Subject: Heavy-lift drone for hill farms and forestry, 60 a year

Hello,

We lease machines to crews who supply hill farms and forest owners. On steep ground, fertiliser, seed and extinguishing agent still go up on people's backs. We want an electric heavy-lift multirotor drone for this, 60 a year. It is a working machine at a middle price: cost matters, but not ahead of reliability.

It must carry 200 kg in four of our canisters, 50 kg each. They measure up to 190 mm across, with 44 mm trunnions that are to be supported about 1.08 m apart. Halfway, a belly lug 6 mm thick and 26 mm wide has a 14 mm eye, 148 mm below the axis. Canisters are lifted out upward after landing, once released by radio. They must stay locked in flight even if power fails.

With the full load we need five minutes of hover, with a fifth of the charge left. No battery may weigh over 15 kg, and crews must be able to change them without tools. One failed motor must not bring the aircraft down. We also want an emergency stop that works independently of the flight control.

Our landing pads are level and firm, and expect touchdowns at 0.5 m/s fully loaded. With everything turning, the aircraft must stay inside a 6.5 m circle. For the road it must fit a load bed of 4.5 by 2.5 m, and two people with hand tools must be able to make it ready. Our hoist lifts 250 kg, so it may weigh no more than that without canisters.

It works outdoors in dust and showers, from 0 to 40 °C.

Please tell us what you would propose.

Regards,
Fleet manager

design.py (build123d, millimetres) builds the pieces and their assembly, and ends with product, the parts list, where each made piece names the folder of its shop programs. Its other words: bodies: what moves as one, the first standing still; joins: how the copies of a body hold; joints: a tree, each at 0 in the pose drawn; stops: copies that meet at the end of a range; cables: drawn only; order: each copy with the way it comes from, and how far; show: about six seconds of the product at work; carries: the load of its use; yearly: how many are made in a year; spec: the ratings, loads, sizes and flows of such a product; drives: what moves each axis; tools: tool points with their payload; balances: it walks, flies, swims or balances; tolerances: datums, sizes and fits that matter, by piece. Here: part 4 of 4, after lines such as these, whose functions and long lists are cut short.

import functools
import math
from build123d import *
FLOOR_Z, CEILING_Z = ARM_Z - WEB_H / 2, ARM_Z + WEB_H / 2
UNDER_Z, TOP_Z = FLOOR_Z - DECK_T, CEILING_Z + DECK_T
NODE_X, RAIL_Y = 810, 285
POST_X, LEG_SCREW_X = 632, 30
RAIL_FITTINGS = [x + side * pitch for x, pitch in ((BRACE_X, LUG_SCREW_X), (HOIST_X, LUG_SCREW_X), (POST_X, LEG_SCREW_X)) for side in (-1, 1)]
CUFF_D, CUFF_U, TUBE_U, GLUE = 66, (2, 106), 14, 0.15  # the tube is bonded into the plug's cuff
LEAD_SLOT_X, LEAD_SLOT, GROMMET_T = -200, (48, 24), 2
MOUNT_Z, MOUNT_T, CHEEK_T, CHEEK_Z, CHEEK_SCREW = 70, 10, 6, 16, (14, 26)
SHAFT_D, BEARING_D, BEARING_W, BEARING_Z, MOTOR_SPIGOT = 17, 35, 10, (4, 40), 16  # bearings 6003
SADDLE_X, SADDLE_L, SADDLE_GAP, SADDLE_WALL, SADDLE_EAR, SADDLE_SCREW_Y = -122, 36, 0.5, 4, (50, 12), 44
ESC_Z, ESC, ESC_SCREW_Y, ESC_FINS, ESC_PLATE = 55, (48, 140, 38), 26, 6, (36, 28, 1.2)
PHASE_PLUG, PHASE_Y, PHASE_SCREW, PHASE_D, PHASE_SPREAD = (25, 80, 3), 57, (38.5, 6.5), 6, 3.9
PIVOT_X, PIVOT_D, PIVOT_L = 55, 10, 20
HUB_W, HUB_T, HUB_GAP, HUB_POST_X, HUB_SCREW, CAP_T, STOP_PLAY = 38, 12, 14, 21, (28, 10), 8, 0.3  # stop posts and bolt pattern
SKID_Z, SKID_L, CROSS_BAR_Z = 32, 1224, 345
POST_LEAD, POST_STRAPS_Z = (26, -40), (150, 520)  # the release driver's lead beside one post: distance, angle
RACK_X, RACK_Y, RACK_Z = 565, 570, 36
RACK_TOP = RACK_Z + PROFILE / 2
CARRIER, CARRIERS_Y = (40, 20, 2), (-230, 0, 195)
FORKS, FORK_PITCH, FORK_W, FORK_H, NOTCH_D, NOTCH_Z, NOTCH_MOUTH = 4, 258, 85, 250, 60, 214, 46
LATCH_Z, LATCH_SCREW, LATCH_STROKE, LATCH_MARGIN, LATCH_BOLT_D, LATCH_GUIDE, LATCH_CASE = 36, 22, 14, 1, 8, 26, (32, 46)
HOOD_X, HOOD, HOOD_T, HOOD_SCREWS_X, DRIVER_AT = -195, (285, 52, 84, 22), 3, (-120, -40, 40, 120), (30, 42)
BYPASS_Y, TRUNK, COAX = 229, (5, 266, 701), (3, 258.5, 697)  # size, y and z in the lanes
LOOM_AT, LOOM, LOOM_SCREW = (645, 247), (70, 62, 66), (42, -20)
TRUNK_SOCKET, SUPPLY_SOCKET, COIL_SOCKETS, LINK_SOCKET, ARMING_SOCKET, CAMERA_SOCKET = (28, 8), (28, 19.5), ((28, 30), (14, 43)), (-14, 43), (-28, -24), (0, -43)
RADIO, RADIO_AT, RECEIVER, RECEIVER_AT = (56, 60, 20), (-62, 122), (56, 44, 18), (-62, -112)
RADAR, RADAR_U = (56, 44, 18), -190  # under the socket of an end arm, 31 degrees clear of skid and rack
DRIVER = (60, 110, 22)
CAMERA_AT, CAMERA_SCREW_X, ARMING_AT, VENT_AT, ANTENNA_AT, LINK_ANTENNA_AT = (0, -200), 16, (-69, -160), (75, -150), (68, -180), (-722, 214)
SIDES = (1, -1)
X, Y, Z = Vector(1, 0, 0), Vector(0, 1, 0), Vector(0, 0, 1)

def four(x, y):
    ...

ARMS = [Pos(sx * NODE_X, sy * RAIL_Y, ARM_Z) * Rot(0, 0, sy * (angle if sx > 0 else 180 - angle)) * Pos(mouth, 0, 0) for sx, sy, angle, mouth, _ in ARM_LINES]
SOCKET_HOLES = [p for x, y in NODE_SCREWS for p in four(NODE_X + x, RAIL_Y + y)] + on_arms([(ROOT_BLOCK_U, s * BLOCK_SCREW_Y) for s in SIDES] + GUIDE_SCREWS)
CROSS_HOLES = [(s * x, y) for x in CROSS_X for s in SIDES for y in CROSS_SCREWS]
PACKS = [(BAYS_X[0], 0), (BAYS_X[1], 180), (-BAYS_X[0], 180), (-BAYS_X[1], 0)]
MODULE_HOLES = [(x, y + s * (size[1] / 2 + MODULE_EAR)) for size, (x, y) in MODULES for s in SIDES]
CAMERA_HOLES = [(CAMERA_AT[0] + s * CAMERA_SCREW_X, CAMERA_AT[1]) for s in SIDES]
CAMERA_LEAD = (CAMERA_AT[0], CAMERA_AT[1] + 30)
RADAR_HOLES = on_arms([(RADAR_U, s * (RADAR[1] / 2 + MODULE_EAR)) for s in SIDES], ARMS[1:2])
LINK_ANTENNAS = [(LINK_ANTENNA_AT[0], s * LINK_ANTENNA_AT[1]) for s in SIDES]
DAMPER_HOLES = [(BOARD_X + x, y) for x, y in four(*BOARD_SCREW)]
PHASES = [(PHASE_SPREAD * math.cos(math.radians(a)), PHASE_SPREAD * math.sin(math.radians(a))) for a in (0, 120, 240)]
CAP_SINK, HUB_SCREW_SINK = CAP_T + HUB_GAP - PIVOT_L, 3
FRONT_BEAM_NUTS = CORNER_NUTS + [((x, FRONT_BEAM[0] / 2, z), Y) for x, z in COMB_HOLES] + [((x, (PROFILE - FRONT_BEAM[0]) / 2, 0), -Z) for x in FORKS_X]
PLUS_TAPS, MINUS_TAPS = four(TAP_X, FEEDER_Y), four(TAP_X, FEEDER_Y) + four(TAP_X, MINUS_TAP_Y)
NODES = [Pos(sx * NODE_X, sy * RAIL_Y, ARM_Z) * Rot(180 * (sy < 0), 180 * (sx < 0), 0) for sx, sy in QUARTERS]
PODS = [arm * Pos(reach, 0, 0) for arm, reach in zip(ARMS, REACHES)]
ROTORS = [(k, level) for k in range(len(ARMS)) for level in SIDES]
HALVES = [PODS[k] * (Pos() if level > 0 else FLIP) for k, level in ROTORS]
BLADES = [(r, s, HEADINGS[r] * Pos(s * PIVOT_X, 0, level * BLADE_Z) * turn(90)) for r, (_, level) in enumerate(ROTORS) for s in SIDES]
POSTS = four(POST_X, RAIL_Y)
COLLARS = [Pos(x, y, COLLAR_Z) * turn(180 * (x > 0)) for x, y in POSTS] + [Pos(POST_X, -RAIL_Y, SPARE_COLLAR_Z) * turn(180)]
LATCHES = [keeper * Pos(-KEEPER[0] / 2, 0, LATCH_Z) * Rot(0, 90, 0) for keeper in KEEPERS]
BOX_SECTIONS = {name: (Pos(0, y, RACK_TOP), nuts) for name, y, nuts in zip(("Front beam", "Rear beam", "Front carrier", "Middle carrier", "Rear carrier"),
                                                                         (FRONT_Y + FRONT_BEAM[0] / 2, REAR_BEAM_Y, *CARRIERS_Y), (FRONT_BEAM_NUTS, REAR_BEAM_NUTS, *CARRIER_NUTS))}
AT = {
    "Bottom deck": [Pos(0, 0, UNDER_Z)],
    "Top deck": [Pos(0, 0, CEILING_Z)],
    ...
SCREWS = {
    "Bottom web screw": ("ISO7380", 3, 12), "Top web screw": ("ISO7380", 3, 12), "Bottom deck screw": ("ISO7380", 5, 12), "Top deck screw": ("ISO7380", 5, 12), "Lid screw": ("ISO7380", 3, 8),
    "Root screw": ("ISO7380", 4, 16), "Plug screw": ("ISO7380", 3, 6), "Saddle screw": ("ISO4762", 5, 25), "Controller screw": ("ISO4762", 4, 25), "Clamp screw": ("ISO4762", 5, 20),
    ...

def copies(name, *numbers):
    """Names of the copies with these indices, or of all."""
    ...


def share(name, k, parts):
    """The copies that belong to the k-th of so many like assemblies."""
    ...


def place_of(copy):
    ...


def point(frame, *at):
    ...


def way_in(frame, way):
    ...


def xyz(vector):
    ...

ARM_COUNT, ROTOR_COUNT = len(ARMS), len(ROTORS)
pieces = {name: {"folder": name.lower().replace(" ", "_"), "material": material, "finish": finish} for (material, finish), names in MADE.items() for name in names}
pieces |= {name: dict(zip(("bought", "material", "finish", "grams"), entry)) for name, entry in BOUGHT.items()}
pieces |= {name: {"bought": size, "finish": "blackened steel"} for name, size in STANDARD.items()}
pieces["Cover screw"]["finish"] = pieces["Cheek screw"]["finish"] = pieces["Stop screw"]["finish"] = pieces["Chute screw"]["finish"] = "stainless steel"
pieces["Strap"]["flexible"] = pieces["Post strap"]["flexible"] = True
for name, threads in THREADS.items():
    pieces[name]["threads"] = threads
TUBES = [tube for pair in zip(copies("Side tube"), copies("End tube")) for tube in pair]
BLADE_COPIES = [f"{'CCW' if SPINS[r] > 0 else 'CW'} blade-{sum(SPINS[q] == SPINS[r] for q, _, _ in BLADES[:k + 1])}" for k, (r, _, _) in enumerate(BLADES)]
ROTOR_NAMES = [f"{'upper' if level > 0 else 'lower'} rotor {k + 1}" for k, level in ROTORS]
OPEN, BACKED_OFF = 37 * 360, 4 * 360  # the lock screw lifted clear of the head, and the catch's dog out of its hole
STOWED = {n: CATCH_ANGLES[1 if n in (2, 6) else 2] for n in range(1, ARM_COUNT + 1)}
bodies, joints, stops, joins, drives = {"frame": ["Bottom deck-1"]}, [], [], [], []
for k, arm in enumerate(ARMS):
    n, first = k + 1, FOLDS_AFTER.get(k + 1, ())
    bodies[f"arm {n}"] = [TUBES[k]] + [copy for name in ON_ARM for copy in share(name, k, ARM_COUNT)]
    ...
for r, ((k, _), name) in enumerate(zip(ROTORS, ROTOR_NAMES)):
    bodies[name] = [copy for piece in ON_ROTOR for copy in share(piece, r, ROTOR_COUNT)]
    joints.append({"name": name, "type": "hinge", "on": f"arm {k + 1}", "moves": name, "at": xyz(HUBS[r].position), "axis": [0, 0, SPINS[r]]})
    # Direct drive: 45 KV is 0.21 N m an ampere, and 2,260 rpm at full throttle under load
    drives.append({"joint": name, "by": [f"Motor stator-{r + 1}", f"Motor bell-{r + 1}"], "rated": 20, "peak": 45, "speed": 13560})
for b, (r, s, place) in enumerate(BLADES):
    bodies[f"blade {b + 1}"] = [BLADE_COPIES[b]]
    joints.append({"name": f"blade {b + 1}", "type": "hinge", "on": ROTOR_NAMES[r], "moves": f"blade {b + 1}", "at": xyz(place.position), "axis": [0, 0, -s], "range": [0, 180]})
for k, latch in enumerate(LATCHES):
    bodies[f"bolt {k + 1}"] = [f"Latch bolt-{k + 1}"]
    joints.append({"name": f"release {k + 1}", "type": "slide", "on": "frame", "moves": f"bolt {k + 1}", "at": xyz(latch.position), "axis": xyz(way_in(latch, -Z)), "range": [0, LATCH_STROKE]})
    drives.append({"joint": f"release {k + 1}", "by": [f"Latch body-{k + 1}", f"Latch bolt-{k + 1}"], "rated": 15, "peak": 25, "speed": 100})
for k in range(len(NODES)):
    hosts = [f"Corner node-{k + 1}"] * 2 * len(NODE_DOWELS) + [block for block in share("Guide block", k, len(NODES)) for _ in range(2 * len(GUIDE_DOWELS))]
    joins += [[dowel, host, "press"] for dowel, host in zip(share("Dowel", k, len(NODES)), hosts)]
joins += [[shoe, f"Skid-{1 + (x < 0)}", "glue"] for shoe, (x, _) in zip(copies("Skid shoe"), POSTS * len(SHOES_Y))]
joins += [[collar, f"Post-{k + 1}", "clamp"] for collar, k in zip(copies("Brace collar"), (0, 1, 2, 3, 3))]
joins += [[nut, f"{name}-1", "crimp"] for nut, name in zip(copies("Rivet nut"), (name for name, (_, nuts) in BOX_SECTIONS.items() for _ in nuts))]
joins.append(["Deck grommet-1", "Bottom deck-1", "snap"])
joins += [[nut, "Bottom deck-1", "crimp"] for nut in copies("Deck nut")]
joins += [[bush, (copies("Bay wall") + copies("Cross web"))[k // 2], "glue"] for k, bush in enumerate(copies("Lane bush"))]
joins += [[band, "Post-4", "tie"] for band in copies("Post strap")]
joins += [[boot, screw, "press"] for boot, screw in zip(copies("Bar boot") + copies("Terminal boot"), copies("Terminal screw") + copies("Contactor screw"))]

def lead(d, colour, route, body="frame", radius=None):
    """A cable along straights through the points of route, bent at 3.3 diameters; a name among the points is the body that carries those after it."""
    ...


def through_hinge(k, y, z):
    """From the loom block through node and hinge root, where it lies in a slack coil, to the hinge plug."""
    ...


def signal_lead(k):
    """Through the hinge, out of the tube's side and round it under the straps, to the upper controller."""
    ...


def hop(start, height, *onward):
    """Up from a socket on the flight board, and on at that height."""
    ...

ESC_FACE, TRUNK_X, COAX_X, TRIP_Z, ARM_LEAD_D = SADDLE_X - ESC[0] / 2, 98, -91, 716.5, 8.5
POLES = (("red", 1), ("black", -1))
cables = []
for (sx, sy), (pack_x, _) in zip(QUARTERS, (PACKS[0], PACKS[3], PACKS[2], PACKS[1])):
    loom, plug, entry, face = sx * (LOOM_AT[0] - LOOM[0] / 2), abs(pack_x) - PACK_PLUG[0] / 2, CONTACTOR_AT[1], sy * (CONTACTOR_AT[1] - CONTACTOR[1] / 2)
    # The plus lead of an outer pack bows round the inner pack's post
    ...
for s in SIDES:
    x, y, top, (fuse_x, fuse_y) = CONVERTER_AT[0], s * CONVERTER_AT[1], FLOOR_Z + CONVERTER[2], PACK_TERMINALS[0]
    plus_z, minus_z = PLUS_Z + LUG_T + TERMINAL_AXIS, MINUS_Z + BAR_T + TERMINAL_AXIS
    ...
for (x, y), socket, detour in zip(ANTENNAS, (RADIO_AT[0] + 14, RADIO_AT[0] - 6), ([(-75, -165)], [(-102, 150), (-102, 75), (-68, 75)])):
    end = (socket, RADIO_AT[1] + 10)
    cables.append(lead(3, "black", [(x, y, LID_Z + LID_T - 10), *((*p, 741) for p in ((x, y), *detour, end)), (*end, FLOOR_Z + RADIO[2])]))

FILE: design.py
for ((x, y), size), (stub_x, stub_y), s in zip(((RADIO_AT, RADIO), (RECEIVER_AT, RECEIVER)), LINK_ANTENNAS, SIDES):
    cables.append(lead(3, "black", hop((LINK_SOCKET[0], s * LINK_SOCKET[1]), 716, (x + LINK_SOCKET[0], y), (x + LINK_SOCKET[0], y, FLOOR_Z + size[2]))))
    (d, lane, z), beside = COAX, s * (LOOM_AT[1] - LOOM[1] / 2 - 8)
    cables.append(lead(d, "black", [(x - 22, y + s * size[1] / 2, z), (x - 22, s * 165, z), (COAX_X, s * 182, z), (COAX_X, s * lane, z), (-500, s * lane, z), (LOOM[0] / 2 + 6 - LOOM_AT[0], beside, z + 6),
                                    (stub_x + 27, beside, z + 6), (stub_x, stub_y, z + 6), (stub_x, stub_y, UNDER_Z + 10)]))
RADAR_BACK = [point(AT["Radar"][0], -RADAR[0] / 2 - run, 0, RADAR[2] / 2) for run in (60, 0)]
cables.append(lead(4, "black", [(LOOM_AT[0], LOOM_AT[1] - LOOM[1] / 2, 700), (LOOM_AT[0], 192, 700), (LOOM_AT[0], 192, RADAR_BACK[0].Z), *RADAR_BACK]))
cables.append(lead(3, "black", hop(ARMING_SOCKET, 726, ARMING_AT, (*ARMING_AT, UNDER_Z + 12))))
cables.append(lead(3, "black", hop(CAMERA_SOCKET, 724, (-22, -120), (-22, CAMERA_LEAD[1], 694), (*CAMERA_LEAD, 694), (*CAMERA_LEAD, UNDER_Z - 40), (CAMERA_AT[0], CAMERA_AT[1] + 18, UNDER_Z - 40))))
for k in range(ARM_COUNT):
    pod, arm = PODS[k], f"arm {k + 1}"
    for level in SIDES:
        for _, pole in POLES:
            y, z = 4.4 * pole, 4.4 * level
            cables.append(lead(ARM_LEAD_D, "black", through_hinge(k, y, z) + [point(ARMS[k], 300, y, z), point(pod, LEAD_SLOT_X - 38, y, z), point(pod, ESC_FACE, y, level * (ESC_Z + 9))]))
    cables.append(signal_lead(k))
    cables.append(lead(4, "black", [point(pod, ESC_FACE - out, -44, level * (ESC_Z + 9)) for out, level in ((0, 1), (16, 1), (16, -1), (0, -1))], arm))
for (k, _), half in zip(ROTORS, HALVES):
    for y, z in PHASES:
        corners = [(SADDLE_X - 6 + z, ESC_Z), (SADDLE_X - 6 + z, z), (-z, z), (-z, MOUNT_Z + 6)]
        cables.append(lead(PHASE_D, "black", [point(half, x, PHASE_Y + y, height) for x, height in corners], f"arm {k + 1}", 22 - z))
BESIDE_POST = (POST_X + POST_LEAD[0] * math.cos(math.radians(POST_LEAD[1])), -RAIL_Y + POST_LEAD[0] * math.sin(math.radians(POST_LEAD[1])))
DRIVER_MIDDLE, GUTTER_Y, GUTTER_Z = point(AT["Release driver"][0], 0, 0, DRIVER[2] / 2 + 2), CARRIERS_Y[0] - CARRIER[0] / 2 - 12, RACK_TOP + 5
cables.append(lead(4, "black", [(LOOM_AT[0], LOOM[1] / 2 - LOOM_AT[1], 700), (LOOM_AT[0], -192, 700), (LOOM_AT[0], -192, 640), (POST_X + POST_LEAD[0], -RAIL_Y, 605), (*BESIDE_POST, 570), (*BESIDE_POST, 120), (POST_X - 20, -330, 95), (RACK_X - 40, GUTTER_Y, 70),
                                (RACK_X - 110, GUTTER_Y, GUTTER_Z), (30, GUTTER_Y, GUTTER_Z), (0, GUTTER_Y, DRIVER_MIDDLE.Z), (-40, DRIVER_MIDDLE.Y, DRIVER_MIDDLE.Z), DRIVER_MIDDLE + X * DRIVER[1] / 2]))
for k, latch in enumerate(LATCHES):
    start, tail = DRIVER_MIDDLE + (-DRIVER[1] / 2, 0, 9 * (1.5 - k)), point(latch, 0, 0, -LATCH_CASE[1])
    drop, row = HOOD_X - HOOD[0] / 2 - 34 + 7 * k, tail.Y - 40 - 6 * k
    onward = [(drop, row, GUTTER_Z), (tail.X - 80, row, GUTTER_Z), (tail.X - 50, row, 90)] if tail.X > drop else [(tail.X - 30, row - 60, GUTTER_Z)]
    cables.append(lead(4, "red", [start, (drop, start.Y, start.Z), (drop, start.Y + 70, GUTTER_Z), *onward, tail - X * 25, tail]))

order = []

def put(names, way=Z, travel=None, into=order, **words):
    """Steps for copies that each come from way, as it lies in their own frame."""
    by_way = {}
    for copy in names:
        by_way.setdefault(tuple(xyz(way_in(place_of(copy), way))), []).append(copy)
    length = SCREWS.get(names[0].rpartition("-")[0], (0, 0, 20))[2]
    into.extend({"put": group, "from": list(direction), "travel": travel or length + 10, **words} for direction, group in by_way.items())


def each(*names, way=Z, travel=None):
    for name in names:
        put(copies(name), way, travel)


def fasten(names, screws, way=Z, travel=60):
    """Each copy, and at once those of the screws that are nearest to it."""
    for copy in names:
        put([copy], way, travel)
        put([screw for screw in screws if min(names, key=lambda name: (place_of(name).position - place_of(screw).position).length) == copy])


def within(name, points):
    """The copies that stand over these points of the decks."""
    return [copy for copy, place in zip(copies(name), AT[name]) if any(math.dist(tuple(place.position)[:2], p) < 0.1 for p in points)]


# Frame, with the electrics inside it; it is built on trestles, and each web stands in its slots
order.append({"put": copies("Bottom deck")})
each("Deck nut")
for k in range(len(PACKS)):
    post_screw, *plug_screws = share("Floor screw", k, len(PACKS))
    fasten(copies("Pack post", k), [post_screw])
    fasten(copies("Pack plug", k), plug_screws)
each("Rail web", "End web", "Diagonal web", "Bay wall", "Cross web", way=Y, travel=90)
put(copies("Bottom deck screw")[len(SOCKET_HOLES):])
put(copies("Bottom web screw")[len(CROSS_HOLES):])
fasten(copies("Tray"), copies("Bottom web screw")[:len(CROSS_HOLES)], -Z)
each("Lane bush", travel=15)
for k in range(len(NODES)):
    mine, steps = functools.partial(share, k=k, parts=len(NODES)), [{"put": copies("Corner node", k)}]
    for name, way, travel in (("Hinge root", X, 70), ("Root block", X, 80), ("Root screw", Z, None), ("Guide block", X, 30), ("Lock insert", -Z, 20), ("Guide bush", X, 80), ("Dowel", Z, 20)):
        put(mine(name), way, travel, steps)
    order += [{"group": f"corner {k + 1}", "steps": steps}, {"put": [f"@corner {k + 1}"], "from": [0, 0, 1], "travel": 90}]
put(copies("Bottom deck screw")[:len(SOCKET_HOLES)])
fasten(copies("Lug"), within("Fitting screw", [p for x in RAIL_FITTINGS[:4] for p in four(x, RAIL_Y)]), -Z)
fasten(copies("Leg socket"), within("Fitting screw", [p for x in RAIL_FITTINGS[4:] for p in four(x, RAIL_Y)]))
each("Deck grommet", way=-Z)
for name, fixing, way in (("Camera", within("Module screw", CAMERA_HOLES), -Z), ("Radar", within("Module screw", RADAR_HOLES), Z), ("Arming plug", copies("Arming nut"), -Z), ("Vent", copies("Vent nut"), -Z),
                          ("Link antenna", copies("Antenna nut", 2, 3), Z), ("Insulator", copies("Insulator screw"), Z), ("Damper", copies("Damper screw")[:len(DAMPER_HOLES)], Z)):
    fasten(copies(name), fixing, way)
fasten(copies("Contactor") + copies("Loom block"), copies("Unit screw"), travel=90)
fasten(copies("Converter") + copies("Radio") + copies("Stop receiver"), within("Module screw", MODULE_HOLES), travel=90)
fasten(copies("Flight board"), copies("Damper screw")[len(DAMPER_HOLES):], travel=90)
each("Minus bar", travel=90)
each("Ring terminal", "Bar screw")
for name in ("Bar lug", "Terminal screw", "Bar boot"):
    put(copies(name)[:len(MINUS_TAPS)], travel=60)
each("Plus bar", travel=60)
for name in ("Bar lug", "Terminal screw", "Bar boot"):
    put(copies(name)[len(MINUS_TAPS):], travel=60)
each("Contactor lug", "Fused terminal", "Contactor screw", "Terminal boot")
each("Top deck", "Top deck screw", "Top web screw")
# Legs
for k in range(2):
    corners = [j for j, (x, _) in enumerate(POSTS) if (x < 0) == k]
    steps = [{"put": copies("Cross bar", k)}]
    put(copies("Tee", *(4 + j for j in corners)), -Z, 60, steps)
    put(copies("Post", *corners), Z, 340, steps)
    put(copies("Brace collar", *corners), Z, 320, steps)
    if 3 in corners:
        put(copies("Brace collar", 4), -Z, 220, steps)
    order += [{"group": f"leg frame {k + 1}", "steps": steps}, {"put": [f"@leg frame {k + 1}"], "from": [0, 0, -1], "travel": 60}]
    steps = [{"put": copies("Skid", k)}]
    for j in corners:
        for name, copy in (("Skid shoe", j), ("Tee", j), ("Hanger", j), ("Skid shoe", j + len(POSTS))):
            steps.append({"put": copies(name, copy), "from": [0, math.copysign(1, POSTS[j][1]), 0], "travel": SKID_L / 2})
    order += [{"group": f"skid {k + 1}", "steps": steps}, {"put": [f"@skid {k + 1}"], "from": [0, 0, -1], "travel": 60}]
each("Leg bolt", "Socket bolt", "Leg nut", "Socket nut")
for k in range(len(POSTS)):
    order.append({"put": copies("Brace", k), "from": xyz(way_in(COLLARS[k], Vector(2, 0, -1).normalized())), "travel": 60})
each("Brace bolt", "Lug bolt", "Brace nut")
order.append({"put": copies("Post strap"), "in_place": "wound"})
# Rack
steps = [{"put": copies("Front beam")}]
put(copies("Rivet nut")[:len(FRONT_BEAM_NUTS)], into=steps)
put(copies("Long rail", 1), -Z, 40, steps)
for name, way, travel in (("Beam washer", Z, 20), ("Beam screw", Z, None), ("Cross rail", X, 40), ("End rail", X, 40), ("Slot nut", X, 2 * RACK_Y)):
    put(copies(name), way, travel, steps)
put(copies("Long rail", 0), Y, 40, steps)
put([f"{name}-1" for name in BOX_SECTIONS][1:], Z, 70, steps)
put(copies("Rivet nut")[len(FRONT_BEAM_NUTS):], into=steps)
steps.append({"put": copies("Corner plate"), "from": [0, -1, 0], "travel": 20})
for name in ("Core washer", "Core screw", "Rack washer", "Rack screw", "Cradle comb", "Comb screw", "Keeper", "Keeper screw", "Release bracket", "Stop bracket", "Driver hood", "Plate screw", "Stop screw", "Chute", "Chute screw", "Release driver"):
    put(copies(name), -Z if name == "Cradle comb" else Z, 70, steps)
put(copies("Module screw")[-2:], travel=70, into=steps)
for k in range(len(LATCHES)):
    put(copies("Latch body", k) + copies("Latch bolt", k), -Z, 30, steps)
put(copies("Latch screw"), into=steps)
order += [{"group": "rack", "steps": steps}, {"put": ["@rack"], "from": [0, 0, -1], "travel": 310}]
each("Hanger washer", "Hanger screw", "Hanger nut")
# Arms and pods
for k in range(ARM_COUNT):
    mine = functools.partial(share, k=k, parts=ARM_COUNT)
    steps = [{"put": mine("Hinge plug")}]
    put(mine("Plug bush")[:1], -X, 20, steps)
    put(mine("Plug bush")[1:], X, 110, steps)
    put([TUBES[k]], X, CUFF_U[1], steps)
    put(mine("Plug screw"), into=steps)
    order += [{"group": f"arm {k + 1}", "steps": steps}, {"put": [f"@arm {k + 1}"], "from": xyz(way_in(ARMS[k], X)), "travel": 70}]
    for name in ("Hinge pin", "Hinge nut", "Catch screw", "Lock screw"):
        put(mine(name), travel=100)
    order.append({"put": mine("Strap"), "in_place": "wound"})
    put(mine("Grommet"))
    for name in ("Saddle", "Saddle screw", "Controller", "Controller screw"):
        put(mine(name))
    put(mine("Phase plug"), X)
    put(mine("Phase plug screw"))
    put(mine("Pod clamp"), X, 110)
    put(mine("Dog screw"))
    put(mine("Clamp screw"))
    for r in (2 * k, 2 * k + 1):
        steps = [{"put": [copy for name in ("Motor base", "Motor stator", "Motor bearing", "Motor bell") for copy in share(name, r, ROTOR_COUNT)]}]
        put(copies("Motor mount", r), -Z, 20, steps)
        put(share("Motor screw", r, ROTOR_COUNT), into=steps)
        order += [{"group": f"motor {r + 1}", "steps": steps}, {"put": [f"@motor {r + 1}"], "from": [0, 0, ROTORS[r][1]], "travel": 60}]
    for name in ("Cheek screw", "Pod cover", "Cover screw"):
        put(mine(name))
# Propellers, packs and lid
each("Hub")
put(copies("Blade washer")[::2])
for level in SIDES:
    order.append({"put": [copy for copy, (r, _, _) in zip(BLADE_COPIES, BLADES) if ROTORS[r][1] == level], "from": [0, 0, level], "travel": 40})
put(copies("Blade washer")[1::2])
each("Hub cap", "Hub screw")
each("Pivot screw", travel=50)
each("Pack", travel=200)
each("Pack screw", "Lid seal")
steps = [{"put": copies("Lid")}]
put(copies("Antenna"), into=steps)
put(copies("Antenna nut", 0, 1), into=steps)
order += [{"group": "lid", "steps": steps}, {"put": ["@lid"], "from": [0, 0, 1], "travel": 30}]
each("Lid screw")

product = {
    "name": "Heavy-lift coaxial octocopter",
    "yearly": 60,
    "pieces": pieces,
    "bodies": bodies,
    "joins": joins,
    "joints": joints,
    "stops": stops,
    "drives": drives,
    # The payload is four stores that lie in the forks, held down by the bolts and lifted out after landing; they are not fitted
    "tools": [{"on": "Cradle comb-1", "at": [0, 0, RACK_TOP + NOTCH_Z], "payload_kg": 200}],
    "balances": True,
    "carries": [{"on": copies("Cradle comb"), "newtons": 2000}],
    "cables": cables,
    "order": order,
    "tolerances": {"Hub": {"datums": [[0, HUB_W / 3, 0], [MOTOR_SPIGOT / 2, 0, HUB_T / 2]], "features": [{"at": [s * PIVOT_X, 0, HUB_T / 2], "position": 0.05} for s in SIDES]},
                   "Hub cap": {"features": [{"at": [s * PIVOT_X, 0, (CAP_T - CAP_SINK) / 2], "size": "H7", "position": 0.03} for s in SIDES]},
                   "together": [[plate, block] for plate in ("Top deck", "Bottom deck") for block in ("Corner node", "Guide block")]},
    "show": [
        *({"move": {f"{joint} {n}": to * (angle if joint == "fold" else 1) for n, angle in STOWED.items()}, "seconds": seconds}
          for joint, to, seconds in (("lock", OPEN, 0.3), ("catch", BACKED_OFF, 0.1), ("fold", 1, 1), ("catch", 0, 0.1), ("catch", BACKED_OFF, 0.1), ("fold", 0, 1), ("catch", 0, 0.1), ("lock", 0, 0.3))),
        {"move": {f"blade {b + 1}": 90 for b in range(len(BLADES))}, "seconds": 1},
        {"move": dict.fromkeys(ROTOR_NAMES, 720), "seconds": 1.4, "steady": True},
        *({"move": {**dict.fromkeys(ROTOR_NAMES, 1080 + 360 * k), **{f"release {j + 1}": LATCH_STROKE * (j == k) for j in range(len(LATCHES))}}, "seconds": 0.6, "steady": True} for k in range(len(LATCHES))),
    ],
    "spec": {"grams": 203000, "volts": 66.6, "watts": 64000,
             "loads": [*({"on": pod, "newtons": 730, "way": [0, 0, 1]} for pod in copies("Pod clamp", 0, 1)),  # peak thrust, less the arm's own weight at 1.8 g
                       {"on": "Keeper-1", "newtons": 500, "way": [0, 0, 1]}]},  # a store that lifts at 1 g
}
